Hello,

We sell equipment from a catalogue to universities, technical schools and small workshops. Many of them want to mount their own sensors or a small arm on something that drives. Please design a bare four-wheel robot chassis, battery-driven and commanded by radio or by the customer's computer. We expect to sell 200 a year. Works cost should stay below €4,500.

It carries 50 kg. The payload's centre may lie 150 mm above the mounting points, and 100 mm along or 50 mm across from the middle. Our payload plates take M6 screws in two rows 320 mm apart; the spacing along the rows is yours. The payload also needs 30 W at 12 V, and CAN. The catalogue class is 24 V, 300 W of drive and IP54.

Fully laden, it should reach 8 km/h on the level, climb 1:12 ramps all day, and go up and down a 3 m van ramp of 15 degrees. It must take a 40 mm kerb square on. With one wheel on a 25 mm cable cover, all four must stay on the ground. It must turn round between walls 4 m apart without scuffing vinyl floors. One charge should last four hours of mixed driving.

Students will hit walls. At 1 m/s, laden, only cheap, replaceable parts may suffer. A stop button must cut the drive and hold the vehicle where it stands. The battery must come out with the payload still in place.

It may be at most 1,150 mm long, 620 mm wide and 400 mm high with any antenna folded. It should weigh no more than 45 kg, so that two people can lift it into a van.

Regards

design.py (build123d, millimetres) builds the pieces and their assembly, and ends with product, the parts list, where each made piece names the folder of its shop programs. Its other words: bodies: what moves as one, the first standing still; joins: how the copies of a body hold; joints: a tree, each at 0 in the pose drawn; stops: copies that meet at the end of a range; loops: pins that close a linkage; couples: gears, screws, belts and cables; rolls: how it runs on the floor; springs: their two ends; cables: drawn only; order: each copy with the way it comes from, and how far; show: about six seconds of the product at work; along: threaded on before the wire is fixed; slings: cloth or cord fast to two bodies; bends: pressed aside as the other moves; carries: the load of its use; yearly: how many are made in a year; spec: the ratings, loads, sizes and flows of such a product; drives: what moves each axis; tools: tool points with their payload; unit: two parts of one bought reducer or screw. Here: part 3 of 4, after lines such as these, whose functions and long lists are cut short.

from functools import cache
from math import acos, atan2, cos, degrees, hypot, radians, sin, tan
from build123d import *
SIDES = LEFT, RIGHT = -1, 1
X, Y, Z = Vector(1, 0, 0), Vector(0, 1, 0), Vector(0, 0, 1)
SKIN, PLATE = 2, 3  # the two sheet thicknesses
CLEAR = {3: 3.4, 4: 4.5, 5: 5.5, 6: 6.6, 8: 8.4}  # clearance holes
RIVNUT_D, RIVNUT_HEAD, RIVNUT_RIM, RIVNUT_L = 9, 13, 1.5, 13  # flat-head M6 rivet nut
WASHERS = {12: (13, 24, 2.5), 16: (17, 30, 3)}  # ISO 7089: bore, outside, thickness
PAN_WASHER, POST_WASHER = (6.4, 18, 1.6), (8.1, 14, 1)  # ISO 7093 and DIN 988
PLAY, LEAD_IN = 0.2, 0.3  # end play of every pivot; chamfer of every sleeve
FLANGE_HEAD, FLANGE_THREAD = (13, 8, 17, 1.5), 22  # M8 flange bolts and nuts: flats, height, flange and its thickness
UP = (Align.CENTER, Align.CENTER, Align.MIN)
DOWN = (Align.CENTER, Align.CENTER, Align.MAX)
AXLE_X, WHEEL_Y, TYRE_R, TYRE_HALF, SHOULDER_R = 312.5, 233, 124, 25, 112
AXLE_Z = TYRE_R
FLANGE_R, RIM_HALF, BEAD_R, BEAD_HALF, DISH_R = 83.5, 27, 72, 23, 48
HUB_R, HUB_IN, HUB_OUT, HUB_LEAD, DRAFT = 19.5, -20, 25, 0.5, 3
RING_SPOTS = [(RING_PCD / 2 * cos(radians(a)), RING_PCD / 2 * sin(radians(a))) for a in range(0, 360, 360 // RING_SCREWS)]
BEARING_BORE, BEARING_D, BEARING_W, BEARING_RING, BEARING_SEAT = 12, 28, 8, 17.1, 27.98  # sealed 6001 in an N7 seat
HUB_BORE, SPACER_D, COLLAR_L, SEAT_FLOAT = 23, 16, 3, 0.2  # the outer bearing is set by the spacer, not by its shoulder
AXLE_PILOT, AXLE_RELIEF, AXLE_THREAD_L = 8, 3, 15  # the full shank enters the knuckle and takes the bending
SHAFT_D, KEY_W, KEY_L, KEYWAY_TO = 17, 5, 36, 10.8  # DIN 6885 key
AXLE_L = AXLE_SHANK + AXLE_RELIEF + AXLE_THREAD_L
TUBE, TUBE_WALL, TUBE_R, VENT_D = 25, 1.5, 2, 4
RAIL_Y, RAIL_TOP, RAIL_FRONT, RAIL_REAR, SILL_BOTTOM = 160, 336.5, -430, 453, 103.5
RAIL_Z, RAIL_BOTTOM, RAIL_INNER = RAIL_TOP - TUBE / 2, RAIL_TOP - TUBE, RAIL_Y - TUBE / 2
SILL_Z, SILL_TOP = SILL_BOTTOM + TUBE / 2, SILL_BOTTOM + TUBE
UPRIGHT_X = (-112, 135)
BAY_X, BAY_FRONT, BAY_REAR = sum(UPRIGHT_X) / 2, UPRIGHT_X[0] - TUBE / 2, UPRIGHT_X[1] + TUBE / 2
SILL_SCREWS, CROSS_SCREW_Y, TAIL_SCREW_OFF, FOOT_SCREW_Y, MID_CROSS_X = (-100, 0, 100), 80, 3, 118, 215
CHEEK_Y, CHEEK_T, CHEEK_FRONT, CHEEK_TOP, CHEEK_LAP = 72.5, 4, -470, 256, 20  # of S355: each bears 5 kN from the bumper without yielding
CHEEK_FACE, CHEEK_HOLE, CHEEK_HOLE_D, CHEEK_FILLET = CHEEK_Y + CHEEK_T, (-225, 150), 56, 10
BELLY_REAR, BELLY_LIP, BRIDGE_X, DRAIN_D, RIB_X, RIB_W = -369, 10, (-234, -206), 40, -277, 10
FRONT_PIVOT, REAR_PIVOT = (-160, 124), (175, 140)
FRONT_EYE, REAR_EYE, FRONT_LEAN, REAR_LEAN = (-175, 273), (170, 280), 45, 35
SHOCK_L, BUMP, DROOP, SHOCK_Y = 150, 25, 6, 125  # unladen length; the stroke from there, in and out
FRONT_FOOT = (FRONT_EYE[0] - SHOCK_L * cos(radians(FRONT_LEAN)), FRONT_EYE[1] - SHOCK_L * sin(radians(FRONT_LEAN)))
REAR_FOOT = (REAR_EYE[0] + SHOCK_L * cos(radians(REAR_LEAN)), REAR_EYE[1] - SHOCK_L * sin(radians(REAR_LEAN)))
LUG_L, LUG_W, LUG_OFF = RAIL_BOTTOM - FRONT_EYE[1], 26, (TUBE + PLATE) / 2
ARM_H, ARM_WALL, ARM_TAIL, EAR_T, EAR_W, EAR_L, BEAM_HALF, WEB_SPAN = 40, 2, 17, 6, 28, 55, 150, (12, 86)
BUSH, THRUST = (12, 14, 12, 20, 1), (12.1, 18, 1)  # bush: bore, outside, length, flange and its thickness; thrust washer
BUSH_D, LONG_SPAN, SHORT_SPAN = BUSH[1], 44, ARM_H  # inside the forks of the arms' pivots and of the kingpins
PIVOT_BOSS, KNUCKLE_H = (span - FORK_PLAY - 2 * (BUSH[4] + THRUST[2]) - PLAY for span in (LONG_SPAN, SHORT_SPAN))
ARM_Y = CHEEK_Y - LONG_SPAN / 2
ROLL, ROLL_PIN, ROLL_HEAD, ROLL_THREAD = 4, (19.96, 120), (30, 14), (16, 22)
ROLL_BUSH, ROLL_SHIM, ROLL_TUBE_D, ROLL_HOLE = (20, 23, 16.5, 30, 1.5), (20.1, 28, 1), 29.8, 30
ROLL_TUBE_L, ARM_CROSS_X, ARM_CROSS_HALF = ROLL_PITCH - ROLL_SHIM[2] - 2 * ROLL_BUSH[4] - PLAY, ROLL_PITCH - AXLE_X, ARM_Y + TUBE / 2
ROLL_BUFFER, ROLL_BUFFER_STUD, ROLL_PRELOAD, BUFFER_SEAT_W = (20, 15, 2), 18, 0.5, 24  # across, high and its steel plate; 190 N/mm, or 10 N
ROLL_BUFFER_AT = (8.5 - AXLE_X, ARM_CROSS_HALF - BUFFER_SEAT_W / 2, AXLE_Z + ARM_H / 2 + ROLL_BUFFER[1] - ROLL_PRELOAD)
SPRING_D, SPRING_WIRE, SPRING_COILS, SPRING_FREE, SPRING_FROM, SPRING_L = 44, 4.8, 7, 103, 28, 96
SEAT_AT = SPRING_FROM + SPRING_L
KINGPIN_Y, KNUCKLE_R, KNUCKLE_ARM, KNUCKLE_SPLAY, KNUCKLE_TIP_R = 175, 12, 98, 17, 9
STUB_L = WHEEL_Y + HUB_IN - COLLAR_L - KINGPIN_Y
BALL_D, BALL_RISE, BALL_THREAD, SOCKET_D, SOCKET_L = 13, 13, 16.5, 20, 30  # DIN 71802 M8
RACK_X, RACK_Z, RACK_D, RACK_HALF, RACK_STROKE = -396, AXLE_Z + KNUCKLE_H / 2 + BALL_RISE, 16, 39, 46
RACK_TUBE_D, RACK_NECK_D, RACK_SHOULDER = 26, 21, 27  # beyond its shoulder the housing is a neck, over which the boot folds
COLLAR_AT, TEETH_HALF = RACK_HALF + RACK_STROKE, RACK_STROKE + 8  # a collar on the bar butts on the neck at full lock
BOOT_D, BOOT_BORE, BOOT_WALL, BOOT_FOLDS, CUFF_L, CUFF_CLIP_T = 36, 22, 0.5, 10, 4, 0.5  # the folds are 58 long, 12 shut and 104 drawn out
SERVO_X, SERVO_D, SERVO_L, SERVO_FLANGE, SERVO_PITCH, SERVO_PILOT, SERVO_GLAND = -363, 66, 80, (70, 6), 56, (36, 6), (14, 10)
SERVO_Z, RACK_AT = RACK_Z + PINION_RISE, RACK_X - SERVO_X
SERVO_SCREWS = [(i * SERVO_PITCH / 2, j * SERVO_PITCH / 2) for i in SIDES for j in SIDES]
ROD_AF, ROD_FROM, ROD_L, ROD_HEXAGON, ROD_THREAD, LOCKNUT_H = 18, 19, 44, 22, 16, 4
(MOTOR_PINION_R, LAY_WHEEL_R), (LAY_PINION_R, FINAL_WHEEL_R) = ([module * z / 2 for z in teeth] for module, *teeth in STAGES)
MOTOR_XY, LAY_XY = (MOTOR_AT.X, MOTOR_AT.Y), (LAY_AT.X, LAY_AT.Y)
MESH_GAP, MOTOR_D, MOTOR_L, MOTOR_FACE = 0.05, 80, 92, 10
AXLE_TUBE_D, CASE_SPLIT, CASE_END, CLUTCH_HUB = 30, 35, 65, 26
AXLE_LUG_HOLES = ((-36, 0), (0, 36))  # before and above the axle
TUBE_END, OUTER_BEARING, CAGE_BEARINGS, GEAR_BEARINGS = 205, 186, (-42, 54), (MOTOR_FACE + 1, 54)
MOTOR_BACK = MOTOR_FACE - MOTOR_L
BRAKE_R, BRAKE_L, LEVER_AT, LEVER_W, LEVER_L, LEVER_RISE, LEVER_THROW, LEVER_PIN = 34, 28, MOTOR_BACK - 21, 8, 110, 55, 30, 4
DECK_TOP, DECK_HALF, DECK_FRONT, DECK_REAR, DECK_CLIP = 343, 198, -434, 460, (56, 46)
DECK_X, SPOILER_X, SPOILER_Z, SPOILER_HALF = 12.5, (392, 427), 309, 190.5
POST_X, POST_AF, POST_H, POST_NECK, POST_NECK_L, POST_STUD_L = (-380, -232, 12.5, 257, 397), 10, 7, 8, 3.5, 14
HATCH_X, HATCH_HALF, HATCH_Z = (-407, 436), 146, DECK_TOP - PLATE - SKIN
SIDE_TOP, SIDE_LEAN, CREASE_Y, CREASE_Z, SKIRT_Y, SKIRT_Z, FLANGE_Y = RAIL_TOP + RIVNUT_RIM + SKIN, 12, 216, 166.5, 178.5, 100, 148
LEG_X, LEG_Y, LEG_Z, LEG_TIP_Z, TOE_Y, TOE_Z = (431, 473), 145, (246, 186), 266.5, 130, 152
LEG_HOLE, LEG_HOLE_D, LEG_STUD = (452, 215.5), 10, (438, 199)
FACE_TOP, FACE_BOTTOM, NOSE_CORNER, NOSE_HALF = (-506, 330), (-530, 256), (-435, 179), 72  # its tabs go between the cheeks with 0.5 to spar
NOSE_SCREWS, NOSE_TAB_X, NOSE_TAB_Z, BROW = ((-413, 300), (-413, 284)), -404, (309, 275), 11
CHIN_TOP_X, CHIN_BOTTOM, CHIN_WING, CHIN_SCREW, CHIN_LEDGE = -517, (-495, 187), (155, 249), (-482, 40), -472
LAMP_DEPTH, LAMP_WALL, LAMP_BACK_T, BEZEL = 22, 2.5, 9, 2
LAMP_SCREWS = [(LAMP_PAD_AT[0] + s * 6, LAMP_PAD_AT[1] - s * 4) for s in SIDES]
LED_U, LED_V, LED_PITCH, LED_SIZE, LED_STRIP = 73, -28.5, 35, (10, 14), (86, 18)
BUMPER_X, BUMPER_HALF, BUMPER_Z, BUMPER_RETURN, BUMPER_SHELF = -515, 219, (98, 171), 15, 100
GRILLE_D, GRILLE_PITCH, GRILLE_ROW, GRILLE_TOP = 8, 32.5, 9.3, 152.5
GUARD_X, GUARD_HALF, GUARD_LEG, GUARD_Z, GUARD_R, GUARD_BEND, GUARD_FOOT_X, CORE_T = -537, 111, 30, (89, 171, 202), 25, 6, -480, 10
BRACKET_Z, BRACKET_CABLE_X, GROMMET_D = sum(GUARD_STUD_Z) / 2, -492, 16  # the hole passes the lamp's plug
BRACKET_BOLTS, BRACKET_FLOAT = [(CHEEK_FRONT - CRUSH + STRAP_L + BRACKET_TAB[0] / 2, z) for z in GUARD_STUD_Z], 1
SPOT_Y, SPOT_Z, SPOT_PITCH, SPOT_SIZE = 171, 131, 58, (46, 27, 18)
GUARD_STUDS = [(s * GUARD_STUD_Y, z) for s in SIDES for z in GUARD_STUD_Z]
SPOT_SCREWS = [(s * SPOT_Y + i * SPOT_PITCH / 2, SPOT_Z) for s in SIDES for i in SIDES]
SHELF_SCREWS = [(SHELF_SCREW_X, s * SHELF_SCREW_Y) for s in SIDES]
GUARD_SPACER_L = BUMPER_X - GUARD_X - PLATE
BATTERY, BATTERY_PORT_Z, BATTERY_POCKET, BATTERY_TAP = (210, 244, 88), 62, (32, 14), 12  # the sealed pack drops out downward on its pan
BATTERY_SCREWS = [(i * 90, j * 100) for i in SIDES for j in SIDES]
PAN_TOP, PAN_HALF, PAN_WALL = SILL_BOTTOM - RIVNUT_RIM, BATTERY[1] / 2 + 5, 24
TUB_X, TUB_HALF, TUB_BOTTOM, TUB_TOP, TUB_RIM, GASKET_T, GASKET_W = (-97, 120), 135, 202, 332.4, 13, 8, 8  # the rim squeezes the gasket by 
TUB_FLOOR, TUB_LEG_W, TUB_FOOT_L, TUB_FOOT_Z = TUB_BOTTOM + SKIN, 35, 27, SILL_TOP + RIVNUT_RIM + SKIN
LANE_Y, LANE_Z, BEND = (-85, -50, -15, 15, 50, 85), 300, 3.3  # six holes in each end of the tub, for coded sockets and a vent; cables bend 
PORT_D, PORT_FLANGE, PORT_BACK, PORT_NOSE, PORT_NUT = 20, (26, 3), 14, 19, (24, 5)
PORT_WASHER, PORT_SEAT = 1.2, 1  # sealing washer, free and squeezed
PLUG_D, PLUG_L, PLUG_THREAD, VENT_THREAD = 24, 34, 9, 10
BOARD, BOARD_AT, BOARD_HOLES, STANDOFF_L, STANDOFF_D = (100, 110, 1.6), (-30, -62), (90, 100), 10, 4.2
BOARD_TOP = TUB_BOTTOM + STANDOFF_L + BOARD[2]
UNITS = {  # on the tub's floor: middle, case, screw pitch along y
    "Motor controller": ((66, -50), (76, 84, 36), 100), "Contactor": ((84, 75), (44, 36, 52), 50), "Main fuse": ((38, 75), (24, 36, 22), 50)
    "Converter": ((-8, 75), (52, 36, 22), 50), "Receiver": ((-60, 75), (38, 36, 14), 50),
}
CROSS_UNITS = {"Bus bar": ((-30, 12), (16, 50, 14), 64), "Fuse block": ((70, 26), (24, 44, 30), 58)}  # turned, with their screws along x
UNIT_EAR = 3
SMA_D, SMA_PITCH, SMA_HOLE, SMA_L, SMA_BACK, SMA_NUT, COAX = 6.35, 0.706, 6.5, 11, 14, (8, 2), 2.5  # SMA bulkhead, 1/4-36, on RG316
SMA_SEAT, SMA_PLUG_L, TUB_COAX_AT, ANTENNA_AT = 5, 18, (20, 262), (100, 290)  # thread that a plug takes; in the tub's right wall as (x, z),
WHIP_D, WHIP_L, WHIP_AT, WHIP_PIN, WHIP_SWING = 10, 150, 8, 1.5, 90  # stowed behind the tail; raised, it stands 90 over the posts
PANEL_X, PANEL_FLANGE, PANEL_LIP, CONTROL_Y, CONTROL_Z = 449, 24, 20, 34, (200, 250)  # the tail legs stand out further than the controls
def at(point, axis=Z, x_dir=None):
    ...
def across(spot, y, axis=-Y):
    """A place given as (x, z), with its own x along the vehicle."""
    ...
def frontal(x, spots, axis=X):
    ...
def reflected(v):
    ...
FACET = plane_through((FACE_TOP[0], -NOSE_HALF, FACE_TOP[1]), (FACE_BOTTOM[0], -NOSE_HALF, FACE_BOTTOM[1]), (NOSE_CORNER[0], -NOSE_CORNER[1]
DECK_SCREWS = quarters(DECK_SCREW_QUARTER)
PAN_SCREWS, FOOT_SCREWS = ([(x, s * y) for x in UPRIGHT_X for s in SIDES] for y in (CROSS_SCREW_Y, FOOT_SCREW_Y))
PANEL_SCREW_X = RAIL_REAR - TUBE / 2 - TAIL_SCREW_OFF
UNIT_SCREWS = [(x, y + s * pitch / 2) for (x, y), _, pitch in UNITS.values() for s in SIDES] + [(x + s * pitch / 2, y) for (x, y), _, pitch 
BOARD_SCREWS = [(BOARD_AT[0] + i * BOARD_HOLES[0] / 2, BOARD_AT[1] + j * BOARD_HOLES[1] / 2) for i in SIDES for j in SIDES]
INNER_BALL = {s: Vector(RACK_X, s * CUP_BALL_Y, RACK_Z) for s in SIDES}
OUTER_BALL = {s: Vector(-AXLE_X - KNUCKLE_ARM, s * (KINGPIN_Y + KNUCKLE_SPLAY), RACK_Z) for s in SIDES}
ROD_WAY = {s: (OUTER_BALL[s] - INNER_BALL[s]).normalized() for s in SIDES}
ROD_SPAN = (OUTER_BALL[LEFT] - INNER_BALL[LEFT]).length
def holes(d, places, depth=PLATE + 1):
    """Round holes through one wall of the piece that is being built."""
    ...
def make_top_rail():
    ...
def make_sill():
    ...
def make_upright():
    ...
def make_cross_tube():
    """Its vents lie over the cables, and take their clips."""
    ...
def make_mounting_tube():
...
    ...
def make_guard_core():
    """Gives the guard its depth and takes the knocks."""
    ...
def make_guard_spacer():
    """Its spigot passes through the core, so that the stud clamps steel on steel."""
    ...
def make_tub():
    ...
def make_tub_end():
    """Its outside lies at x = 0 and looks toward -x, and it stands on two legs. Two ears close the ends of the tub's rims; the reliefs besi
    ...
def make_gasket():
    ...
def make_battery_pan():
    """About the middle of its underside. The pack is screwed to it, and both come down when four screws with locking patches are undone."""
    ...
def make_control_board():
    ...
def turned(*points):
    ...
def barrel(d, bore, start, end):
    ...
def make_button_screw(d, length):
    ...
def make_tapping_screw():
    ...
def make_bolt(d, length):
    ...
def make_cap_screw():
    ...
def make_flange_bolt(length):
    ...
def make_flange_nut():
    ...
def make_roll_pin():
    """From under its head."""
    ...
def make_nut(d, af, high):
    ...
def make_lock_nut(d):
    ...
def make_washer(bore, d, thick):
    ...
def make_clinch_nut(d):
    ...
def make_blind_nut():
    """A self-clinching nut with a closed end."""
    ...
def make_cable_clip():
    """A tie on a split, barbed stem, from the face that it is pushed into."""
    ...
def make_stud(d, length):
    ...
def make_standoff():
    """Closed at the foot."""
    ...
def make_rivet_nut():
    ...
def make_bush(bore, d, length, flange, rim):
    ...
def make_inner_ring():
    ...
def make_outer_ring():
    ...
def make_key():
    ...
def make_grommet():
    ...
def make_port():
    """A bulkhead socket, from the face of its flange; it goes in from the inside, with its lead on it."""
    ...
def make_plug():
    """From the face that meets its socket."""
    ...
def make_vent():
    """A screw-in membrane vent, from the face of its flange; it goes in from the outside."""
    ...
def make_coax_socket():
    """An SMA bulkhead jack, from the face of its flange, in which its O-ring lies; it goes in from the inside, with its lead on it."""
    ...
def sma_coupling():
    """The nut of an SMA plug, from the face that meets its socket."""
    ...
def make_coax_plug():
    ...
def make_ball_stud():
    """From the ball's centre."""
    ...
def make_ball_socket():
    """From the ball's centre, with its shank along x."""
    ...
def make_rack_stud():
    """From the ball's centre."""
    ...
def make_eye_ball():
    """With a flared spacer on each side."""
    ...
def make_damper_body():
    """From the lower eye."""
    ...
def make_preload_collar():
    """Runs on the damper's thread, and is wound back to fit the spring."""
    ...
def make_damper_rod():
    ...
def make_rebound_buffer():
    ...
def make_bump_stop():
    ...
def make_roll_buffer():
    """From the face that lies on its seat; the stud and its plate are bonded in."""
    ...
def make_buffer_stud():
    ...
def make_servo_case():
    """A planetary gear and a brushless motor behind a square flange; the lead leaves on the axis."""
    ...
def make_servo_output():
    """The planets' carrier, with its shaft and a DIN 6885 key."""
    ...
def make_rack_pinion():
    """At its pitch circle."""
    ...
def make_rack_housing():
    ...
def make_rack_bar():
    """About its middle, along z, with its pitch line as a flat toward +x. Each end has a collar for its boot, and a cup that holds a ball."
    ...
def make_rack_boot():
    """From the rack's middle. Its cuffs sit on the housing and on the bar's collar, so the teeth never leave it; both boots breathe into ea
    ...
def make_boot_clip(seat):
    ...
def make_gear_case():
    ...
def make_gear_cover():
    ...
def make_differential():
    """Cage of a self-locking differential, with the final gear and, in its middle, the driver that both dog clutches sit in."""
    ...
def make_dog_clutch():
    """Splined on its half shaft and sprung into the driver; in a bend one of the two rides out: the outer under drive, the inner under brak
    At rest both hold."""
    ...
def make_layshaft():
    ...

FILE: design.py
@cache
def make_half_shaft():
    """With the hub of its clutch, a collar behind the wheel, a keyway and an M12 end."""
    hub = WHEEL_Y + HUB_IN
    end = WHEEL_Y + HUB_OUT - 1
    with BuildPart() as shaft:
        add(turned((0, 3.1), (CLUTCH_HUB / 2, 3.1), (CLUTCH_HUB / 2, 18), (20, 18), (20, 21.9), (SHAFT_D / 2, 21.9), (SHAFT_D / 2, TUBE_END + 0.2), (12, TUBE_END + 0.2), (12, hub), (SHAFT_D / 2 - 0.01, hub),
                   (SHAFT_D / 2 - 0.01, end), (6, end), (6, end + 17), (5, end + 18), (2, end + 18), (0, end + 15)))
        add(Pos(0, 0, WHEEL_Y) * make_key(), mode=Mode.SUBTRACT)
    return shaft.part


@cache
def make_axle_bearing():
    return barrel(40, SHAFT_D + 0.04, OUTER_BEARING, OUTER_BEARING + 12)


@cache
def make_axle_seal():
    """A lip seal, with its lip drawn into the shaft."""
    lip, inner = SHAFT_D / 2 - 0.5, OUTER_BEARING + 12
    return turned((15.5, inner), (17.7, inner), (17.7, TUBE_END), (10, TUBE_END), (lip, inner + 2), (lip, inner + 1), (11, inner + 1), (12, TUBE_END - 2), (15.5, TUBE_END - 2))


@cache
def make_cage_bearing():
    return barrel(42, 25.04, 0, 9)


@cache
def make_gear_bearing():
    return barrel(22, 8.04, 0, 7)


@cache
def make_motor_housing():
    r = MOTOR_D / 2
    with BuildPart() as housing:
        add(turned((r - 4, MOTOR_FACE), (r, MOTOR_FACE), (r, MOTOR_BACK + 2), (r - 2, MOTOR_BACK), (6, MOTOR_BACK), (6, MOTOR_BACK + 2), (11, MOTOR_BACK + 2), (11, MOTOR_BACK + 9), (r - 4, MOTOR_BACK + 9)))
        with Locations((0, -r - 3, MOTOR_BACK + 22)):
            Box(26, 12, 30)
    return housing.part


@cache
def make_motor_stator():
    r, a, b = MOTOR_D / 2 - 4, MOTOR_BACK + 22, MOTOR_FACE - 14
    with BuildPart() as stator:
        add(turned((20, a), (23, a), (23, a - 9), (r - 3, a - 9), (r - 3, a), (r, a), (r, b), (r - 3, b), (r - 3, b + 9), (23, b + 9), (23, b), (20, b)))
        with Locations((0, 0, (a + b) / 2)), PolarLocations(21, 12):
            Box(4, 2.5, b - a, mode=Mode.SUBTRACT)
    return stator.part


@cache
def make_motor_rotor():
    """With its magnets, the brake's disc, the encoder's wheel and the pinion."""
    back, a, b = MOTOR_BACK, MOTOR_BACK + 22, MOTOR_FACE - 14
    return turned((0, back - 36), (14, back - 36), (14, back - 34), (4, back - 34), (4, back - 9), (27, back - 9), (27, back - 5), (4, back - 5), (4, back + 9), (6, back + 9), (6, a),
                  (19.5, a), (19.5, b), (6, b), (6, GEAR_BEARINGS[0] + 1), (4, GEAR_BEARINGS[0] + 1), (4, 35), (MOTOR_PINION_R, 35), (MOTOR_PINION_R, 51), (0, 51))


@cache
def make_motor_brake():
    """With a groove and a stop pin for its release lever."""
    back, r, near, far = MOTOR_BACK, BRAKE_R, LEVER_AT + LEVER_W / 2 + 0.05, LEVER_AT - LEVER_W / 2 - 0.05
    with BuildPart() as brake:
        add(turned((6, back), (r, back), (r, near), (r - 2, near), (r - 2, far), (r, far), (r, back - BRAKE_L), (6, back - BRAKE_L), (6, back - 9.2), (28, back - 9.2), (28, back - 4.8), (6, back - 4.8)))
        add(at((0, 0, LEVER_AT), -X) * barrel(LEVER_PIN, 0, r - 4, r + 4))
    return brake.part


@cache
def make_brake_lever():
    """Pushed down, its cams lift the armature and stay there, so that a dead vehicle can be pushed; a switch in the brake then bars the drive."""
    with BuildPart() as lever:
        with BuildSketch(Plane.XY.offset(LEVER_AT)):
            Circle(BRAKE_R + 4)
            with PolarLocations(LEVER_L / 2, 1, -LEVER_RISE):
                SlotCenterToCenter(LEVER_L, 14)
            Circle(BRAKE_R - 1.95, mode=Mode.SUBTRACT)
        extrude(amount=LEVER_W / 2, both=True)
        with BuildPart(mode=Mode.SUBTRACT):
            with BuildSketch(Plane.XZ), Locations((-BRAKE_R, LEVER_AT)):
                Rectangle(12, LEVER_PIN + 0.1)
            revolve(axis=Axis((0, 0, 0), -Z), revolution_arc=LEVER_THROW)
            for turn in (0, -LEVER_THROW):
                add(Rot(0, 0, turn) * at((0, 0, LEVER_AT), -X) * barrel(LEVER_PIN + 0.04, 0, BRAKE_R - 6, BRAKE_R + 6))
    return lever.part


@cache
def make_motor_encoder():
    back = MOTOR_BACK - BRAKE_L
    return turned((17, back), (21, back), (21, back - 14), (19, back - 16), (0, back - 16), (0, back - 11), (17, back - 11))


@cache
def make_battery():
    """With four tapped feet, and a charge and a power socket sunk into its rear face."""
    pocket, deep = BATTERY_POCKET
    with BuildPart() as battery:
        Box(*BATTERY, align=UP)
        fillet(battery.edges().filter_by(Axis.Z), 6)
        recess = barrel(pocket, PORT_D, -deep, 0)
        with Locations(*frontal(BATTERY[0] / 2, [(y, BATTERY_PORT_Z) for y in LANE_Y[4:]])):
            add(recess, mode=Mode.SUBTRACT)
        holes(6, BATTERY_SCREWS, BATTERY_TAP)
    return battery.part


def boxed_unit(size, pitch, fins=0):
    """A case on a foot with two screw ears along y."""
    with BuildPart() as unit:
        Box(*size, align=UP)
        fillet(unit.edges().filter_by(Axis.Z), 3)
        if fins:
            with Locations((-size[0] / 6, 0, size[2])), GridLocations(8, 0, fins, 1):
                Box(4, size[1], 10, mode=Mode.SUBTRACT)
        with BuildSketch():
            SlotCenterToCenter(pitch, 12, rotation=90)
        extrude(amount=UNIT_EAR)
        holes(CLEAR[4], [(0, s * pitch / 2) for s in SIDES])
    return unit.part

@cache
def make_unit(name):
    return boxed_unit(*(UNITS | CROSS_UNITS)[name][1:], fins=5 * (name == "Motor controller"))


def whip_pin(grow=0):
    return at((0, 0, WHIP_AT - 3), X) * barrel(WHIP_PIN + grow, 0, 2, 4.2 + grow)


@cache
def make_antenna():
    """The whip's foot, from the face that meets its socket: an SMA plug, and a spigot with a stop pin."""
    with BuildPart() as foot:
        add(sma_coupling())
        Cylinder(3, WHIP_AT + 3, align=UP)
        add(whip_pin())
    return foot.part


@cache
def make_antenna_whip():
    """A sleeve dipole on a friction swivel; it lies toward -x of its foot, and swings up toward +y."""
    r = WHIP_D / 2
    with BuildPart() as whip:
        add(barrel(WHIP_D + 1, 0, 2.05, WHIP_AT + r + 0.5))
        add(at((0, 0, WHIP_AT), -X) * turned((0, 0), (r, 0), (r, 25), (r - 1.5, WHIP_L - 2), (r - 3, WHIP_L), (0, WHIP_L)))
        Cylinder(3.02, WHIP_AT + 3.05, align=UP, mode=Mode.SUBTRACT)
        with BuildPart(mode=Mode.SUBTRACT):
            with BuildSketch(Plane.XZ), Locations((3.2, WHIP_AT - 3)):
                Rectangle(2.4, WHIP_PIN + 0.1)
            revolve(axis=Axis.Z, revolution_arc=WHIP_SWING)
            for turn in (0, WHIP_SWING):
                add(Rot(0, 0, turn) * whip_pin(0.04))
    return whip.part


@cache
def make_headlamp():
    """Three emitters on a potted strip, from the face that lies on the housing."""
    with BuildPart() as lamp:
        Box(*LED_STRIP, PLATE, align=DOWN)
        with BuildSketch():
            with GridLocations(LED_PITCH, 0, 3, 1):
                RectangleRounded(*LED_SIZE, 2)
        extrude(amount=LAMP_BACK_T + 1)
        holes(3.2, [(s * LED_PITCH / 2, 0) for s in SIDES])
    return lamp.part


@cache
def make_bumper_lamp():
    wide, high, deep = SPOT_SIZE
    with BuildPart() as lamp:
        with BuildSketch():
            RectangleRounded(SPOT_PITCH + 12, high + 2, 9)
        extrude(amount=UNIT_EAR)
        with BuildSketch():
            RectangleRounded(wide, high, 3)
        extrude(amount=deep)
        chamfer(lamp.edges().group_by(Axis.Z)[-1], 2.5)
        with BuildSketch(Plane.XY.offset(deep)):
            SlotOverall(26, 9)
        extrude(amount=-1.5, mode=Mode.SUBTRACT)
        Cylinder(GRILLE_D / 2 - 0.2, 7, align=DOWN)
        holes(CLEAR[4], [(s * SPOT_PITCH / 2, 0) for s in SIDES])
    return lamp.part


@cache
def make_stop_button():
    """Panel controls are drawn from the panel's outer face, with z pointing out."""
    return turned((0, -14), (11, -14), (11, 0), (15, 0), (15, 6), (8, 7), (8, 12), (17, 12), (17, 18), (12, 22), (0, 22))


@cache
def make_stop_contact():
    with BuildPart() as block:
        with Locations((0, 0, -SKIN)):
            Box(38, 28, 34, align=DOWN)
        Hole(11, 16)
    return block.part


@cache
def make_main_switch():
    with BuildPart() as switch:
        with Locations((0, 0, -SKIN)):
            Box(52, 40, 38, align=DOWN)
        chamfer(switch.edges().filter_by(Axis.Z), 6)
        add(barrel(22, 0, -SKIN, 9))
        Box(5, 17, 21, align=UP)
    return switch.part


@cache
def make_socket():
    """It goes in from behind the panel, with its lead on it."""
    return turned((0, -22), (6.5, -22), (6.5, -SKIN - 3), (10.5, -SKIN - 3), (10.5, -SKIN), (8, -SKIN), (8, 9), (7.5, 9), (7.5, 14), (0, 14))


# ---------------------------------------------------------------- places

def shock_place(eye, foot, y):
    return at((foot[0], y, foot[1]), (eye[0] - foot[0], 0, eye[1] - foot[1]), Y.cross(Vector(eye[0] - foot[0], 0, eye[1] - foot[1])))


def arm_angle(pivot, eye, foot, stroke):
    """How far an arm swings up when its shock closes by stroke."""
    a, b = (hypot(p[0] - pivot[0], p[1] - pivot[1]) for p in (eye, foot))
    opening = lambda length: degrees(acos((a * a + b * b - length * length) / (2 * a * b)))
    return round(opening(SHOCK_L) - opening(SHOCK_L - stroke), 2)


SHOCKS = [(FRONT_EYE, FRONT_FOOT, s * SHOCK_Y) for s in SIDES] + [(REAR_EYE, REAR_FOOT, s * RAIL_Y) for s in SIDES]
SHOCK_PLACES = [shock_place(*shock) for shock in SHOCKS]
EYES = [(eye, y) for eye, _, y in SHOCKS] + [(foot, y) for _, foot, y in SHOCKS]
FRONT_WHEELS, REAR_WHEELS = ([across((x, AXLE_Z), s * WHEEL_Y, Y * s) for s in SIDES] for x in (-AXLE_X, AXLE_X))
KINGPINS = [Pos(-AXLE_X, s * KINGPIN_Y, AXLE_Z) for s in SIDES]
TRANSAXLE = across((AXLE_X, AXLE_Z), 0, Y)
HALF_AXLES = [across((AXLE_X, AXLE_Z), 0, Y * s) for s in SIDES]
MOTOR, LAYSHAFT = TRANSAXLE * Pos(*MOTOR_XY), TRANSAXLE * Pos(*LAY_XY)
SERVO = at((SERVO_X, 0, SERVO_Z), X, Y)
ROLL_TUBES, ROLL_MIDDLE = [at((x, 0, AXLE_Z), X) for x in (-AXLE_X, ARM_CROSS_X)], at(((ARM_CROSS_X - AXLE_X) / 2, 0, AXLE_Z), X, Y)
FACETS = [Location(FACET), at(reflected(FACET.origin), reflected(FACET.z_dir), -reflected(FACET.x_dir))]
LAMPS = [place * Pos(-s * LED_U, LED_V, -LAMP_DEPTH - LAMP_BACK_T) for place, s in zip(FACETS, SIDES)]
FLIP = Rot(180, 0, 0)
PIVOTS = [(pivot, s * y) for pivot, y in ((FRONT_PIVOT, ARM_Y), (REAR_PIVOT, RAIL_Y)) for s in SIDES]
BOSSES = [(across(*pivot), PIVOT_BOSS) for pivot in PIVOTS] + [(place, KNUCKLE_H) for place in KINGPINS]
both_ends = lambda place, length: [place * turn * Pos(0, 0, length / 2) for turn in (Location(), FLIP)]
# Thrust washers locate the kingpins and the left pivot of each axle; the right pivots have none, and float by 1.2 each way
THRUSTS = [end for k in (0, 2, 4, 5) for end in both_ends(BOSSES[k][0], BOSSES[k][1] + 2 * BUSH[4] + PLAY)]
WEB_WAY = Vector(AXLE_X + AXLE_LUG_HOLES[0][0] - REAR_PIVOT[0], 0, AXLE_Z - REAR_PIVOT[1])
AXLE_BOLT_SPOTS = [((AXLE_X + x, AXLE_Z + z), s * RAIL_Y) for s in SIDES for x, z in AXLE_LUG_HOLES]
outward = lambda y: RIGHT if y > 0 else LEFT
bolt_head = lambda spot, y, half: across(spot, y + outward(y) * half, Y * outward(y))
bolt_nut = lambda spot, y, half: across(spot, y - outward(y) * half, -Y * outward(y))
LUG_GRIP, PIVOT_GRIP, FORK_GRIP = TUBE / 2 + PLATE, LONG_SPAN / 2 + PLATE, SHORT_SPAN / 2 + EAR_T
PIVOT_HEADS = [bolt_head(*pivot, LONG_SPAN / 2 + t) for pivot, t in zip(PIVOTS, (CHEEK_T, CHEEK_T, PLATE, PLATE))]
BUFFER_SEATS = [Pos(ROLL_BUFFER_AT[0], s * ROLL_BUFFER_AT[1], ROLL_BUFFER_AT[2]) for s in SIDES]
RACK_ENDS = [at((RACK_X, 0, RACK_Z), Y * s, Z) for s in SIDES]
POSTS = [(x, s * RAIL_Y) for s in SIDES for x in POST_X]
SILL_SPOTS = [(BAY_X + x, s * RAIL_Y) for s in SIDES for x in SILL_SCREWS]
CLIPS = [(RAIL_FRONT + TUBE / 2, LANE_Y[k]) for k in (1, 4)] + [(MID_CROSS_X, y) for y in LANE_Y[2:]]
PANEL_SPOTS = [(PANEL_SCREW_X, s * CROSS_SCREW_Y) for s in SIDES]
PORT_WALLS = [at((x - s * SKIN, y, LANE_Z), X * s, Z) for x, s in zip(TUB_X, SIDES) for y in LANE_Y]
PORTS = [place * Pos(0, 0, -PORT_SEAT) for place in PORT_WALLS]
POWER_PORTS, SIGNAL_PORTS, VENT_PORT = (7, 9, 11), (0, 1, 2, 4, 5, 6, 8, 10), 3
VENT_WALL = PORT_WALLS[VENT_PORT] * Pos(0, 0, SKIN) * FLIP
SEALED_WALLS = [PORT_WALLS[k] for k in sorted(SIGNAL_PORTS + POWER_PORTS)] + [VENT_WALL]
TUB_COAX, PANEL_COAX = across(TUB_COAX_AT, TUB_HALF - SKIN, Y), at((PANEL_X - SKIN, *ANTENNA_AT), X, Y)
ANTENNA = PANEL_COAX * Pos(0, 0, SMA_L)
CHARGE_PORT, BATTERY_PORT = frontal(BAY_X + BATTERY[0] / 2, [(y, PAN_TOP + BATTERY_PORT_Z) for y in LANE_Y[4:]])
STOP_PLACE, SWITCH_PLACE, CHARGE_PLACE, DATA_PLACE = (at((PANEL_X, s * CONTROL_Y, z), X, Y) for s in SIDES for z in CONTROL_Z)
rod_place = lambda s, distance, way=1: at(INNER_BALL[s] + ROD_WAY[s] * distance, ROD_WAY[s] * way, Z.cross(ROD_WAY[s]))
socket_place = lambda ball, way: at(ball, way.cross(Z.cross(way)), way)

if __name__ == "__main__":
    assembly = Compound(children=[
        *[Pos(0, s * RAIL_Y, RAIL_Z) * make_top_rail() for s in SIDES],  # Top rail
        *[Pos(BAY_X, s * RAIL_Y, SILL_Z) * make_sill() for s in SIDES],  # Sill
        *[at((x, s * RAIL_Y, (SILL_TOP + RAIL_BOTTOM) / 2), Y * s, Z) * make_upright() for s in SIDES for x in UPRIGHT_X],  # Upright
        *[at((x, 0, RAIL_Z), Z, Y) * make_cross_tube() for x in (RAIL_FRONT + TUBE / 2, FRONT_EYE[0], MID_CROSS_X)],  # Cross tube
        *[at((x, 0, SILL_Z), Z, Y) * make_mounting_tube() for x in UPRIGHT_X],  # Mounting tube
        at((RAIL_REAR - TUBE / 2, 0, RAIL_Z), -Z, Y) * make_tail_tube(),  # Tail tube-1
        *[across((0, 0), s * (CHEEK_Y + CHEEK_T / 2)) * make_cheek() for s in SIDES],  # Cheek
        *[at((RIB_X, s * CHEEK_FACE, (CHEEK_TOP + SILL_BOTTOM) / 2), -X * s, Z) * make_cheek_rib() for s in SIDES],  # Cheek rib
        Pos((CHEEK_FRONT + BELLY_REAR) / 2, 0, SILL_BOTTOM) * make_belly_plate(),  # Belly plate-1
        Pos(sum(BRIDGE_X) / 2, 0, CHEEK_TOP) * make_bridge(),  # Bridge-1
        *[across(FRONT_PIVOT, s * (CHEEK_Y - LONG_SPAN - PLATE / 2)) * make_pivot_lug() for s in SIDES],  # Pivot lug
        *[Pos(REAR_PIVOT[0], s * RAIL_Y, REAR_PIVOT[1]) * make_pivot_bracket() for s in SIDES],  # Pivot bracket
        *[across(eye, y + i * LUG_OFF) * make_shock_lug() for eye, _, y in SHOCKS for i in SIDES],  # Shock lug
        *[Pos(x, y, RAIL_TOP) * make_rivet_nut() for x, y in POSTS],  # Rivet nut
        *[Pos(x, y, SILL_TOP) * make_rivet_nut() for x, y in FOOT_SCREWS],  # Rivet nut
        *[Pos(x, y, SILL_BOTTOM) * FLIP * make_rivet_nut() for x, y in PAN_SCREWS + SILL_SPOTS],  # Rivet nut
        *[Pos(x, y, RAIL_BOTTOM) * FLIP * make_rivet_nut() for x, y in PANEL_SPOTS],  # Rivet nut
        *[Pos(x, y, RAIL_BOTTOM) * make_cable_clip() for x, y in CLIPS],  # Cable clip

        *[Pos(FRONT_PIVOT[0], s * ARM_Y, FRONT_PIVOT[1]) * make_arm_tube() for s in SIDES],  # Arm tube
        at((ARM_CROSS_X, 0, AXLE_Z), Z, Y) * make_arm_cross_tube(),  # Arm cross tube-1
        *[across((ARM_CROSS_X, AXLE_Z), s * (ARM_CROSS_HALF + EAR_T / 2)) * make_roll_stop() for s in SIDES],  # Roll stop
        *[place * make_buffer_seat() for place in BUFFER_SEATS],  # Buffer seat
        *[place * make_roll_buffer() for place in BUFFER_SEATS],  # Roll buffer
        *[place * make_buffer_stud() for place in BUFFER_SEATS],  # Buffer stud
        *[place * Pos(0, 0, EAR_T) * make_lock_nut(6) for place in BUFFER_SEATS],  # Buffer nut
        at((-AXLE_X, 0, AXLE_Z), Z, Y) * make_axle_beam(),  # Axle beam-1
        *[KINGPINS[s > 0] * Pos(0, 0, i * (ARM_H + EAR_T) / 2) * Rot(0, 0, 90 - 90 * s) * make_fork_ear() for s in SIDES for i in SIDES],  # Fork ear
        *[across(FRONT_FOOT, s * SHOCK_Y + i * LUG_OFF) * make_axle_lug() for s in SIDES for i in SIDES],  # Axle lug
        Location() * make_servo_plate(),  # Servo plate-1
        *[place * make_roll_tube() for place in ROLL_TUBES],  # Roll tube
        *[end * make_bush(*ROLL_BUSH) for place in ROLL_TUBES for end in both_ends(place, ROLL_TUBE_L)],  # Roll bush
        ROLL_MIDDLE * Pos(0, 0, -ROLL_SHIM[2] / 2) * make_washer(*ROLL_SHIM),  # Roll shim-1
        ROLL_MIDDLE * FLIP * Pos(0, 0, ROLL_PIN[1] / 2) * make_roll_pin(),  # Roll pin-1
        ROLL_MIDDLE * Pos(0, 0, ROLL_PIN[1] / 2) * make_washer(*WASHERS[16]),  # Roll washer-1
        ROLL_MIDDLE * Pos(0, 0, ROLL_PIN[1] / 2 + WASHERS[16][2]) * make_lock_nut(16),  # Roll nut-1
        *[across(REAR_PIVOT, s * RAIL_Y + i * LUG_OFF) * make_trailing_plate() for s in SIDES for i in SIDES],  # Trailing plate
        *[at((REAR_PIVOT[0], s * RAIL_Y, REAR_PIVOT[1]), WEB_WAY.cross(Y), WEB_WAY) * make_arm_web() for s in SIDES],  # Arm web
        *[place * make_short_pivot_tube() for place, _ in BOSSES[:4]],  # Short pivot tube
        *[end * make_bush(*BUSH) for boss in BOSSES for end in both_ends(*boss)],  # Bush
        *[place * make_washer(*THRUST) for place in THRUSTS],  # Thrust washer
        *[place * make_long_sleeve() for place, _ in BOSSES[:4]],  # Long sleeve
        *[place * make_short_sleeve() for place in KINGPINS],  # Short sleeve
        *[place * make_flange_bolt(65) for place in PIVOT_HEADS],  # Pivot bolt
        *[bolt_nut(*pivot, PIVOT_GRIP) * make_flange_nut() for pivot in PIVOTS],  # Pivot nut
        *[place * Pos(0, 0, FORK_GRIP) * make_flange_bolt(65) for place in KINGPINS],  # Kingpin bolt
        *[place * FLIP * Pos(0, 0, FORK_GRIP) * make_flange_nut() for place in KINGPINS],  # Pivot nut

        *[place * make_damper_body() for place in SHOCK_PLACES],  # Damper body
        *[place * make_damper_rod() for place in SHOCK_PLACES],  # Damper rod
        *[place * make_bump_stop() for place in SHOCK_PLACES],  # Bump stop
        *[place * make_rebound_buffer() for place in SHOCK_PLACES],  # Rebound buffer
        *[place * Pos(0, 0, SPRING_FROM) * make_preload_collar() for place in SHOCK_PLACES],  # Preload collar
        *[place * Pos(0, 0, SPRING_FROM) * make_spring() for place in SHOCK_PLACES],  # Spring
        *[place * Pos(0, 0, SEAT_AT) * make_spring_seat() for place in SHOCK_PLACES],  # Spring seat
        *[across(spot, y) * make_eye_ball() for spot, y in EYES],  # Eye ball
        *[bolt_head(spot, y, LUG_GRIP) * make_flange_bolt(45) for spot, y in EYES],  # Eye bolt
        *[bolt_nut(spot, y, LUG_GRIP) * make_flange_nut() for spot, y in EYES],  # Eye nut

        *[place * Rot(90 - 90 * s, 0, 0) * make_knuckle() for place, s in zip(KINGPINS, SIDES)],  # Knuckle
        SERVO * make_servo_case(),  # Servo case-1
        SERVO * make_servo_output(),  # Servo output-1
        *[SERVO * Pos(x, y, SERVO_FLANGE[1]) * make_cap_screw() for x, y in SERVO_SCREWS],  # Servo screw
        SERVO * make_rack_housing(),  # Rack housing-1
        SERVO * make_rack_pinion(),  # Rack pinion-1
        RACK_ENDS[1] * make_rack_bar(),  # Rack bar-1
        *[place * make_rack_boot() for place in RACK_ENDS],  # Rack boot
        *[place * Pos(0, 0, RACK_SHOULDER - CUFF_L) * make_boot_clip(RACK_TUBE_D) for place in RACK_ENDS],  # Inner boot clip
        *[place * Pos(0, 0, COLLAR_AT) * make_boot_clip(RACK_NECK_D) for place in RACK_ENDS],  # Outer boot clip
        *[rod_place(s, 0) * make_rack_stud() for s in SIDES],  # Inner ball stud
        *[Pos(OUTER_BALL[s]) * make_ball_stud() for s in SIDES],  # Outer ball stud
        *[socket_place(OUTER_BALL[s], -ROD_WAY[s]) * make_ball_socket() for s in SIDES],  # Outer ball socket
        *[rod_place(s, ROD_FROM) * make_tie_rod() for s in SIDES],  # Tie rod
        *[rod_place(s, ROD_FROM, -1) * make_nut(8, 13, LOCKNUT_H) for s in SIDES],  # Inner rod nut
        *[rod_place(s, ROD_SPAN - SOCKET_L, -1) * make_nut(8, 13, LOCKNUT_H) for s in SIDES],  # Outer rod nut

        TRANSAXLE * make_gear_case(),  # Gear case-1
        TRANSAXLE * make_gear_cover(),  # Gear cover-1
        TRANSAXLE * make_differential(),  # Differential-1
        LAYSHAFT * make_layshaft(),  # Layshaft-1
        *[place * make_half_shaft() for place in HALF_AXLES],  # Half shaft
        *[place * make_dog_clutch() for place in HALF_AXLES],  # Dog clutch
        *[place * make_axle_bearing() for place in HALF_AXLES],  # Axle bearing
        *[place * make_axle_seal() for place in HALF_AXLES],  # Axle seal
        *[TRANSAXLE * Pos(0, 0, z) * make_cage_bearing() for z in CAGE_BEARINGS],  # Cage bearing
        *[place * Pos(0, 0, z) * make_gear_bearing() for place, z in ((LAYSHAFT, GEAR_BEARINGS[0] + 1), (LAYSHAFT, GEAR_BEARINGS[1]), (MOTOR, GEAR_BEARINGS[0] + 1), (MOTOR, MOTOR_BACK + 2))],  # Gear bearing
        MOTOR * make_motor_housing(),  # Motor housing-1
        MOTOR * make_motor_stator(),  # Motor stator-1
        MOTOR * make_motor_rotor(),  # Motor rotor-1
        MOTOR * make_motor_brake(),  # Motor brake-1
        MOTOR * make_brake_lever(),  # Brake lever-1
        MOTOR * make_motor_encoder(),  # Motor encoder-1
        *[bolt_head(spot, y, LUG_GRIP) * make_flange_bolt(45) for spot, y in AXLE_BOLT_SPOTS],  # Transaxle bolt
        *[bolt_nut(spot, y, LUG_GRIP) * make_flange_nut() for spot, y in AXLE_BOLT_SPOTS],  # Transaxle nut

        *[place * make_tyre() for place in FRONT_WHEELS + REAR_WHEELS],  # Tyre
        *[place * make_front_rim() for place in FRONT_WHEELS],  # Front rim
        *[place * make_rear_rim() for place in REAR_WHEELS],  # Rear rim
        *[place * Pos(0, 0, -BEAD_HALF - PLATE) * make_flange_ring() for place in FRONT_WHEELS + REAR_WHEELS],  # Flange ring
        *[place * Pos(x, y, -BEAD_HALF - PLATE) * FLIP * make_button_screw(4, 12) for place in FRONT_WHEELS + REAR_WHEELS for x, y in RING_SPOTS],  # Ring screw
        *[place * Pos(0, 0, z) * make_inner_ring() for place in FRONT_WHEELS for z in (HUB_IN, HUB_OUT - BEARING_W)],  # Inner ring
        *[place * Pos(0, 0, z) * make_outer_ring() for place in FRONT_WHEELS for z in (HUB_IN, HUB_OUT - BEARING_W)],  # Outer ring
        *[place * Pos(0, 0, (HUB_IN + HUB_OUT) / 2) * make_hub_spacer() for place in FRONT_WHEELS],  # Hub spacer
        *[place * Pos(0, 0, HUB_IN - COLLAR_L / 2) * make_hub_collar() for place in FRONT_WHEELS],  # Hub collar
        *[place * Pos(0, 0, HUB_OUT) * make_axle_bolt() for place in FRONT_WHEELS],  # Axle bolt
        *[place * make_key() for place in REAR_WHEELS],  # Key
        *[place * Pos(0, 0, HUB_OUT) * make_washer(*WASHERS[12]) for place in REAR_WHEELS],  # Wheel washer
        *[place * Pos(0, 0, HUB_OUT + WASHERS[12][2]) * make_lock_nut(12) for place in REAR_WHEELS],  # Wheel nut

        Pos(BAY_X, 0, PAN_TOP) * make_battery(),  # Battery-1
        Pos(BAY_X, 0, PAN_TOP - SKIN) * make_battery_pan(),  # Battery pan-1
        *[Pos(BAY_X + x, y, PAN_TOP - SKIN) * FLIP * make_button_screw(6, 12) for x, y in BATTERY_SCREWS],  # Battery screw
        *[Pos(x, y, PAN_TOP - SKIN) * FLIP * make_washer(*PAN_WASHER) for x, y in PAN_SCREWS],  # Pan washer
        *[Pos(x, y, PAN_TOP - SKIN - PAN_WASHER[2]) * FLIP * make_button_screw(6, 16) for x, y in PAN_SCREWS],  # Pan screw
        Location() * make_tub(),  # Tub-1
        *[Pos(x, 0, 0) * Rot(0, 0, 90 + 90 * s) * make_tub_end() for x, s in zip(TUB_X, SIDES)],  # Tub end
        *[Pos(x, y, TUB_FOOT_Z) * make_button_screw(6, 16) for x, y in FOOT_SCREWS],  # Tub screw
        *[place * FLIP * make_washer(PORT_D, PORT_FLANGE[0], PORT_WASHER) for place in SEALED_WALLS],  # Socket washer
        *[PORTS[k] * make_port() for k in SIGNAL_PORTS],  # Signal socket
        *[PORTS[k] * make_port() for k in POWER_PORTS],  # Power socket
        VENT_WALL * Pos(0, 0, -PORT_SEAT) * make_vent(),  # Vent-1
        *[place * Pos(0, 0, SKIN) * make_nut(PORT_D, *PORT_NUT) for place in SEALED_WALLS],  # Socket nut
        *[place * make_coax_socket() for place in (TUB_COAX, PANEL_COAX)],  # Coax socket
        *[place * Pos(0, 0, SKIN) * make_nut(SMA_D, *SMA_NUT) for place in (TUB_COAX, PANEL_COAX)],  # Coax nut
        TUB_COAX * Pos(0, 0, SMA_L) * make_coax_plug(),  # Coax plug-1
        *[place * make_plug() for place in [PORTS[k] * Pos(0, 0, PORT_NOSE) for k in SIGNAL_PORTS] + [CHARGE_PORT]],  # Signal plug
        *[place * make_plug() for place in [PORTS[k] * Pos(0, 0, PORT_NOSE) for k in POWER_PORTS] + [BATTERY_PORT]],  # Power plug
        Pos(BAY_X, 0, HATCH_Z - GASKET_T) * make_gasket(),  # Gasket-1
        *[Pos(x, y, TUB_BOTTOM) * make_stud(4, 12) for x, y in UNIT_SCREWS],  # Unit stud
        *[Pos(x, y, TUB_FLOOR + UNIT_EAR) * make_lock_nut(4) for x, y in UNIT_SCREWS],  # Unit nut
        Pos(*UNITS["Motor controller"][0], TUB_FLOOR) * make_unit("Motor controller"),  # Motor controller-1
        Pos(*UNITS["Contactor"][0], TUB_FLOOR) * make_unit("Contactor"),  # Contactor-1
        Pos(*UNITS["Main fuse"][0], TUB_FLOOR) * make_unit("Main fuse"),  # Main fuse-1
        Pos(*UNITS["Converter"][0], TUB_FLOOR) * make_unit("Converter"),  # Converter-1
        Pos(*UNITS["Receiver"][0], TUB_FLOOR) * make_unit("Receiver"),  # Receiver-1
        Pos(*CROSS_UNITS["Bus bar"][0], TUB_FLOOR) * Rot(0, 0, 90) * make_unit("Bus bar"),  # Bus bar-1
        Pos(*CROSS_UNITS["Fuse block"][0], TUB_FLOOR) * Rot(0, 0, 90) * make_unit("Fuse block"),  # Fuse block-1
        *[Pos(x, y, TUB_BOTTOM) * make_standoff() for x, y in BOARD_SCREWS],  # Standoff
        Pos(*BOARD_AT, BOARD_TOP - BOARD[2]) * make_control_board(),  # Control board-1
        *[Pos(x, y, BOARD_TOP) * make_button_screw(3, 6) for x, y in BOARD_SCREWS],  # Board screw

        Location() * make_rear_panel(),  # Rear panel-1
        *[Pos(x, y, RAIL_BOTTOM - RIVNUT_RIM - SKIN) * FLIP * make_button_screw(6, 16) for x, y in PANEL_SPOTS],  # Panel screw
        STOP_PLACE * make_stop_button(),  # Stop button-1
        STOP_PLACE * make_stop_contact(),  # Stop contact-1
        SWITCH_PLACE * make_main_switch(),  # Main switch-1
        SWITCH_PLACE * make_nut(22, 27, 5),  # Switch nut-1
        DATA_PLACE * make_socket(),  # Data socket-1
        CHARGE_PLACE * make_socket(),  # Charge socket-1
        *[place * make_nut(16, 19, 4) for place in (DATA_PLACE, CHARGE_PLACE)],  # Panel nut
        ANTENNA * make_antenna(),  # Antenna-1
        ANTENNA * make_antenna_whip(),  # Antenna whip-1

        Location() * make_nose(),  # Nose-1

        *[across(spot, s * (NOSE_HALF - SKIN), -Y * s) * make_clinch_nut(5) for s in SIDES for spot in NOSE_SCREWS],  # Clinch nut M5
        *[Pos(CHIN_SCREW[0], s * CHIN_SCREW[1], FACE_BOTTOM[1] + SKIN) * make_clinch_nut(5) for s in SIDES],  # Clinch nut M5
        *[across(spot, s * CHEEK_FACE, Y * s) * make_button_screw(5, 10) for s in SIDES for spot in NOSE_SCREWS],  # Nose screw
        FACETS[0] * make_left_lamp_housing(),  # Left lamp housing-1
        FACETS[1] * make_right_lamp_housing(),  # Right lamp housing-1
        *[place * make_headlamp() for place in LAMPS],  # Headlamp
        *[place * Pos(i * LED_PITCH / 2, 0, -PLATE) * FLIP * make_tapping_screw() for place in LAMPS for i in SIDES],  # Headlamp screw
        *[across(spot, s * (NOSE_HALF - SKIN), -Y * s) * make_tapping_screw() for s in SIDES for spot in LAMP_SCREWS],  # Headlamp screw
        Location() * make_chin(),  # Chin-1
        *[Pos(CHIN_SCREW[0], s * CHIN_SCREW[1], FACE_BOTTOM[1] - SKIN) * FLIP * make_button_screw(5, 8) for s in SIDES],  # Chin screw

        Location() * make_left_side_panel(),  # Left side panel-1
        Location() * make_right_side_panel(),  # Right side panel-1
        *[Pos(x, y, SKIRT_Z) * FLIP * make_button_screw(6, 16) for x, y in SILL_SPOTS],  # Panel screw
        *[across(LEG_STUD, s * LEG_Y, -Y * s) * make_stud(4, 12) for s in SIDES],  # Leg stud
        *[across(LEG_STUD, s * (LEG_Y - 2 * SKIN), -Y * s) * make_lock_nut(4) for s in SIDES],  # Leg nut

        Location() * make_bumper(),  # Bumper-1
        *[Pos(BUMPER_X + PLATE, s * CHEEK_FACE, BRACKET_Z) * Rot(90 - 90 * s, 0, 0) * make_bumper_bracket() for s in SIDES],  # Bumper bracket
        *[across((BRACKET_CABLE_X, BRACKET_Z), s * (CHEEK_FACE + PLATE / 2), Y * s) * make_grommet() for s in SIDES],  # Grommet
        Location() * make_guard(),  # Guard-1
        Location() * make_guard_core(),  # Guard core-1
        *[place * make_stud(6, 40) for place in frontal(GUARD_X, GUARD_STUDS)],  # Guard stud
        *[place * make_guard_spacer() for place in frontal(BUMPER_X - GUARD_SPACER_L / 2, GUARD_STUDS, -X)],  # Guard spacer
        *[place * make_lock_nut(6) for place in frontal(BUMPER_X + 2 * PLATE, GUARD_STUDS)],  # Bumper nut
        *[across(spot, s * (CHEEK_FACE + PLATE), Y * s) * make_bolt(6, 12) for s in SIDES for spot in BRACKET_BOLTS],  # Bumper bolt
        *[across(spot, s * CHEEK_Y, -Y * s) * make_clinch_nut(6) for s in SIDES for spot in BRACKET_BOLTS],  # Clinch nut M6
        *[Pos(x, y, BUMPER_Z[1]) * make_clinch_nut(6) for x, y in SHELF_SCREWS],  # Clinch nut M6
        *[Pos(x, y, BUMPER_Z[1] - 2 * PLATE) * FLIP * make_button_screw(6, 12) for x, y in SHELF_SCREWS],  # Shelf screw
        *[place * make_bumper_lamp() for place in frontal(BUMPER_X, [(s * SPOT_Y, SPOT_Z) for s in SIDES], -X)],  # Bumper lamp
        *[place * make_clinch_nut(4) for place in frontal(BUMPER_X + PLATE, SPOT_SCREWS)],  # Clinch nut M4
        *[place * make_button_screw(4, 10) for place in frontal(BUMPER_X - UNIT_EAR, SPOT_SCREWS, -X)],  # Lamp screw

        Location() * make_deck(),  # Deck-1
        Pos(0, 0, HATCH_Z) * make_hatch(),  # Hatch-1
        *[Pos(x, y, HATCH_Z) * FLIP * make_clinch_nut(5) for x, y in DECK_SCREWS if x != DECK_X],  # Clinch nut M5
        *[Pos(x, y, HATCH_Z) * FLIP * make_blind_nut() for x, y in DECK_SCREWS if x == DECK_X],  # Blind nut
        *[Pos(x, y, DECK_TOP) * make_button_screw(5, 8) for x, y in DECK_SCREWS],  # Deck screw
        *[Pos(x, y, DECK_TOP) * make_washer(*POST_WASHER) for x, y in POSTS],  # Post washer
        *[Pos(x, y, DECK_TOP + POST_WASHER[2]) * make_post() for x, y in POSTS],  # Post
    ])


# ---------------------------------------------------------------- the product

def copies(name, *numbers):
    """copies("Bush", 4) is Bush-1 to Bush-4, and copies("Bush", 5, 8) is Bush-5 to Bush-8."""
    first, last = (1, *numbers)[-2:]
    return [f"{name}-{k}" for k in range(first, last + 1)]


def made(name, material, finish, **more):
    return {name: {"folder": name.lower().replace(" ", "_"), "material": material, "finish": finish, **more}}


def thread(male, d, pitch, start, end):
    return {"male": male, "d": d, "pitch": pitch, "from": start, "to": end}


def axial(male, d, pitch, start, end, x=0, y=0):
    return thread(male, d, pitch, [x, y, start], [x, y, end])


def unit(name, material, finish, grams, *threads):
    return {"bought": name, "material": material, "finish": finish, "grams": grams, **({"threads": list(threads)} if threads else {})}


def put(names, way=None, travel=0, **more):
    return {"put": [names] if isinstance(names, str) else names, **({"from": way, "travel": travel} if way is not None else {}), **more}


def group(name, *steps):
    return {"group": name, "steps": list(steps)}


def joined(names, host, how):
    return [[name, host, how] for name in names]


STEEL, ALUMINIUM, STAINLESS = "mild steel S235", "aluminium 5052-H32", "stainless steel 303"
BLACK, BODY, SILVER, BRIGHT = "#17171a paint", "#4b4b4f paint", "#96969a paint", "stainless steel"
FLAKE = "black zinc flake steel"  # ISO 10683, on the dark fasteners that stand in the weather
BEARING_UNIT = "BEARING 6001-2RS"
AXLE_UNIT = "transaxle: 24 V 300 W brushless motor with winding thermistor, 4 N m brake with hand release, encoder, 20:1 reducer gearbox and self-locking differential"
DAMPER_UNIT = "oil damper 156 mm between spherical eyes, 31 mm stroke, with preload collar, bump stop and rebound buffer"
BALL_UNIT = "angle ball joint DIN 71802 CS13 M8, left-hand socket"
RACK_UNIT = "steering rack, module 1.5, 26 teeth, 92 mm stroke, with clipped bellows and two axial ball joints M8"
BUFFER_UNIT = "rubber buffer 20 x 15, 70 Shore A, with stud M6 x 18"
ANTENNA_UNIT = "dipole antenna 2.4 GHz, 150 long, with friction hinge and SMA plug, IP67"
SERVO_UNIT = "steering servo 24 V 60 W, planetary, 12 N m, absolute encoder, CAN, IP65"
PORT_KINDS = (("Signal", "up to 12 pins, 7.5 A"), ("Power", "2 or 3 pins, 45 A"))

pieces = {
    **{k: v for name in ("Top rail", "Sill", "Upright", "Cross tube", "Mounting tube", "Tail tube", "Cheek rib", "Belly plate", "Bridge", "Pivot lug", "Pivot bracket", "Shock lug",
                         "Arm tube", "Arm cross tube", "Roll stop", "Buffer seat", "Roll tube", "Axle beam", "Axle lug", "Fork ear", "Servo plate", "Short pivot tube", "Trailing plate", "Arm web",
                         "Bumper bracket") for k, v in made(name, STEEL, BLACK).items()},
    **made("Cheek", "structural steel S355", BLACK), **made("Bumper", STEEL, "#2a2a2d paint"), **made("Guard", STEEL, "#2a2a2d paint"), **made("Guard core", "acetal (POM)", "black plastic"),
    **{k: v for name in ("Long sleeve", "Short sleeve", "Hub spacer", "Hub collar", "Guard spacer") for k, v in made(name, STAINLESS, BRIGHT).items()},
    **made("Knuckle", "aluminium 7075-T6", "aluminium", threads=[axial(False, 8, 1.25, -KNUCKLE_H / 2, KNUCKLE_H / 2, -KNUCKLE_ARM, KNUCKLE_SPLAY),
                                                                    thread(False, 12, 1.75, [0, STUB_L - AXLE_PILOT - AXLE_RELIEF, 0], [0, BUSH_D / 2, 0])]),
    **made("Axle bolt", "alloy steel 42CrMo4", "zinc steel", threads=[axial(True, 12, 1.75, AXLE_THREAD_L - AXLE_L, -AXLE_L)]),  # from quenched and tempered bar
    **made("Tie rod", STAINLESS, BRIGHT), **made("Post", STAINLESS, BRIGHT),
    **made("Spring", "spring steel", "black paint"), **made("Spring seat", "aluminium 6061-T6", BLACK), **made("Tyre", "rubber NR", "black rubber"),
    **made("Front rim", "aluminium A356", SILVER), **made("Rear rim", "aluminium A356", SILVER), **made("Flange ring", ALUMINIUM, SILVER),
    **{k: v for name in ("Left side panel", "Right side panel", "Nose", "Rear panel") for k, v in made(name, ALUMINIUM, BODY).items()},
    **made("Chin", ALUMINIUM, "#b3121a paint"), **made("Deck", ALUMINIUM, "#111113 paint"), **made("Hatch", ALUMINIUM, "#b4b4b6 paint"),
    **made("Left lamp housing", "PA12", "black plastic"), **made("Right lamp housing", "PA12", "black plastic"),
    **made("Tub", ALUMINIUM, "#2a2a2d paint"), **made("Tub end", ALUMINIUM, "#2a2a2d paint"), **made("Battery pan", ALUMINIUM, "#2a2a2d paint"),
    **made("Gasket", "foam", "black rubber"), **made("Control board", "FR4", "green plastic"),

    **{name: {"bought": size} for name, size in {
        "Inner rod nut": "ISO4035 M8", "Wheel nut": "ISO7040 M12", "Wheel washer": "ISO7089 M12", "Roll nut": "ISO7040 M16", "Roll washer": "ISO7089 M16",
        "Bumper nut": "ISO7040 M6", "Leg stud": "STUD M4x12", "Leg nut": "ISO10511 M4",
        "Unit stud": "STUD M4x12", "Unit nut": "ISO10511 M4", "Board screw": "ISO7380 M3x6", "Headlamp screw": "TAPPING 2.9x9.5",
        "Clinch nut M5": "CLINCH M5", "Clinch nut M4": "CLINCH M4", "Clinch nut M6": "CLINCH M6"}.items()},
    **{name: {"bought": size, "finish": FLAKE} for name, size in {
        "Servo screw": "ISO4762 M5x16", "Ring screw": "ISO7380 M4x12", "Nose screw": "ISO7380 M5x10", "Chin screw": "ISO7380 M5x8",
        "Tub screw": "ISO7380 M6x16", "Battery screw": "ISO7380 M6x12", "Shelf screw": "ISO7380 M6x12", "Panel screw": "ISO7380 M6x16",
        "Lamp screw": "ISO7380 M4x10", "Bumper bolt": "ISO4017 M6x12", "Buffer nut": "ISO7040 M6", "Guard stud": "STUD M6x40"}.items()},
    "Inner ring": unit(BEARING_UNIT, "bearing steel", "steel", 7), "Outer ring": unit(BEARING_UNIT, "bearing steel", "steel", 15),
    **{name: unit(f"flange bolt DIN 6921 M8x{length}, 8.8, with plain shank", "steel", "zinc steel", grams, axial(True, 8, 1.25, FLANGE_THREAD - length, -length))
       for name, length, grams in (("Pivot bolt", 65, 33), ("Kingpin bolt", 65, 33), ("Eye bolt", 45, 25), ("Transaxle bolt", 45, 25))},
    **dict.fromkeys(("Pivot nut", "Eye nut", "Transaxle nut"), unit("flange lock nut DIN 6927 M8", "steel", "zinc steel", 7, axial(False, 8, 1.25, 0, FLANGE_HEAD[1]))),
    "Roll pin": unit("shoulder screw ISO 7379 20 x 120, M16, 12.9", "hardened steel", "blackened steel", 395, axial(True, 16, 2, -ROLL_PIN[1], -ROLL_PIN[1] - ROLL_THREAD[1])),
    "Roll bush": unit("flanged plain bush 20 x 23 x 16.5, self-lubricating bronze", "sintered bronze", "brass", 16),
    "Roll shim": unit("shim washer DIN 988 20 x 28 x 1, stainless", "stainless steel 304", "steel", 2.4),
    "Thrust washer": unit("shim washer DIN 988 12 x 18 x 1, stainless", "stainless steel 304", "steel", 1.1),
    "Post washer": unit("shim washer DIN 988 8 x 14 x 1, stainless, blackened", "stainless steel 304", "blackened steel", 0.8),
    "Pan washer": unit("large washer ISO 7093 M6", "steel", "zinc steel", 2.8),
    "Pan screw": unit("button head screw ISO 7380 M6x16, 10.9, with polyamide locking patch DIN 267-28", "steel", "zinc steel", 4.3, axial(True, 6, 1, 0, -16)),
    "Roll buffer": unit(BUFFER_UNIT, "rubber NR", "black rubber", 5), "Buffer stud": unit(BUFFER_UNIT, "steel", FLAKE, 8, axial(True, 6, 1, 0, ROLL_BUFFER_STUD)),
    "Standoff": unit("self-clinching blind standoff M3x10, closed end", "steel", "zinc steel", 0.8, axial(False, 3, 0.5, STANDOFF_L, STANDOFF_L - 6)),
    "Deck screw": {"bought": "ISO7380 M5x8", "material": "stainless steel 304", "finish": BRIGHT},
    "Rivet nut": unit("knurled blind rivet nut M6", "steel", "zinc steel", 4, axial(False, 6, 1, RIVNUT_RIM, -RIVNUT_L)),
    "Blind nut": unit("self-clinching blind nut M5, closed end", "steel", "zinc steel", 2, axial(False, 5, 0.8, -0.9, 6.1)),  # the two inside the gasket
    "Cable clip": unit("push-mount cable tie for a hole of 4", "PA6", "black plastic", 1),
    **{f"{kind} socket": unit(f"coded bulkhead socket M20, {rating}, IP67, with potted lead", "PA6", "black plastic", 16, axial(True, PORT_D, 1.5, 0, PORT_NOSE)) for kind, rating in PORT_KINDS},
    **{f"{kind} plug": unit(f"coded cable plug M20, {rating}, IP67, with cable clamp", "PA6", "black plastic", 14, axial(False, PORT_D, 1.5, -PLUG_THREAD, 0)) for kind, rating in PORT_KINDS},
    "Vent": unit("screw-in membrane vent M20x1.5, IP67", "PA6", "black plastic", 6, axial(True, PORT_D, 1.5, 0, VENT_THREAD)),
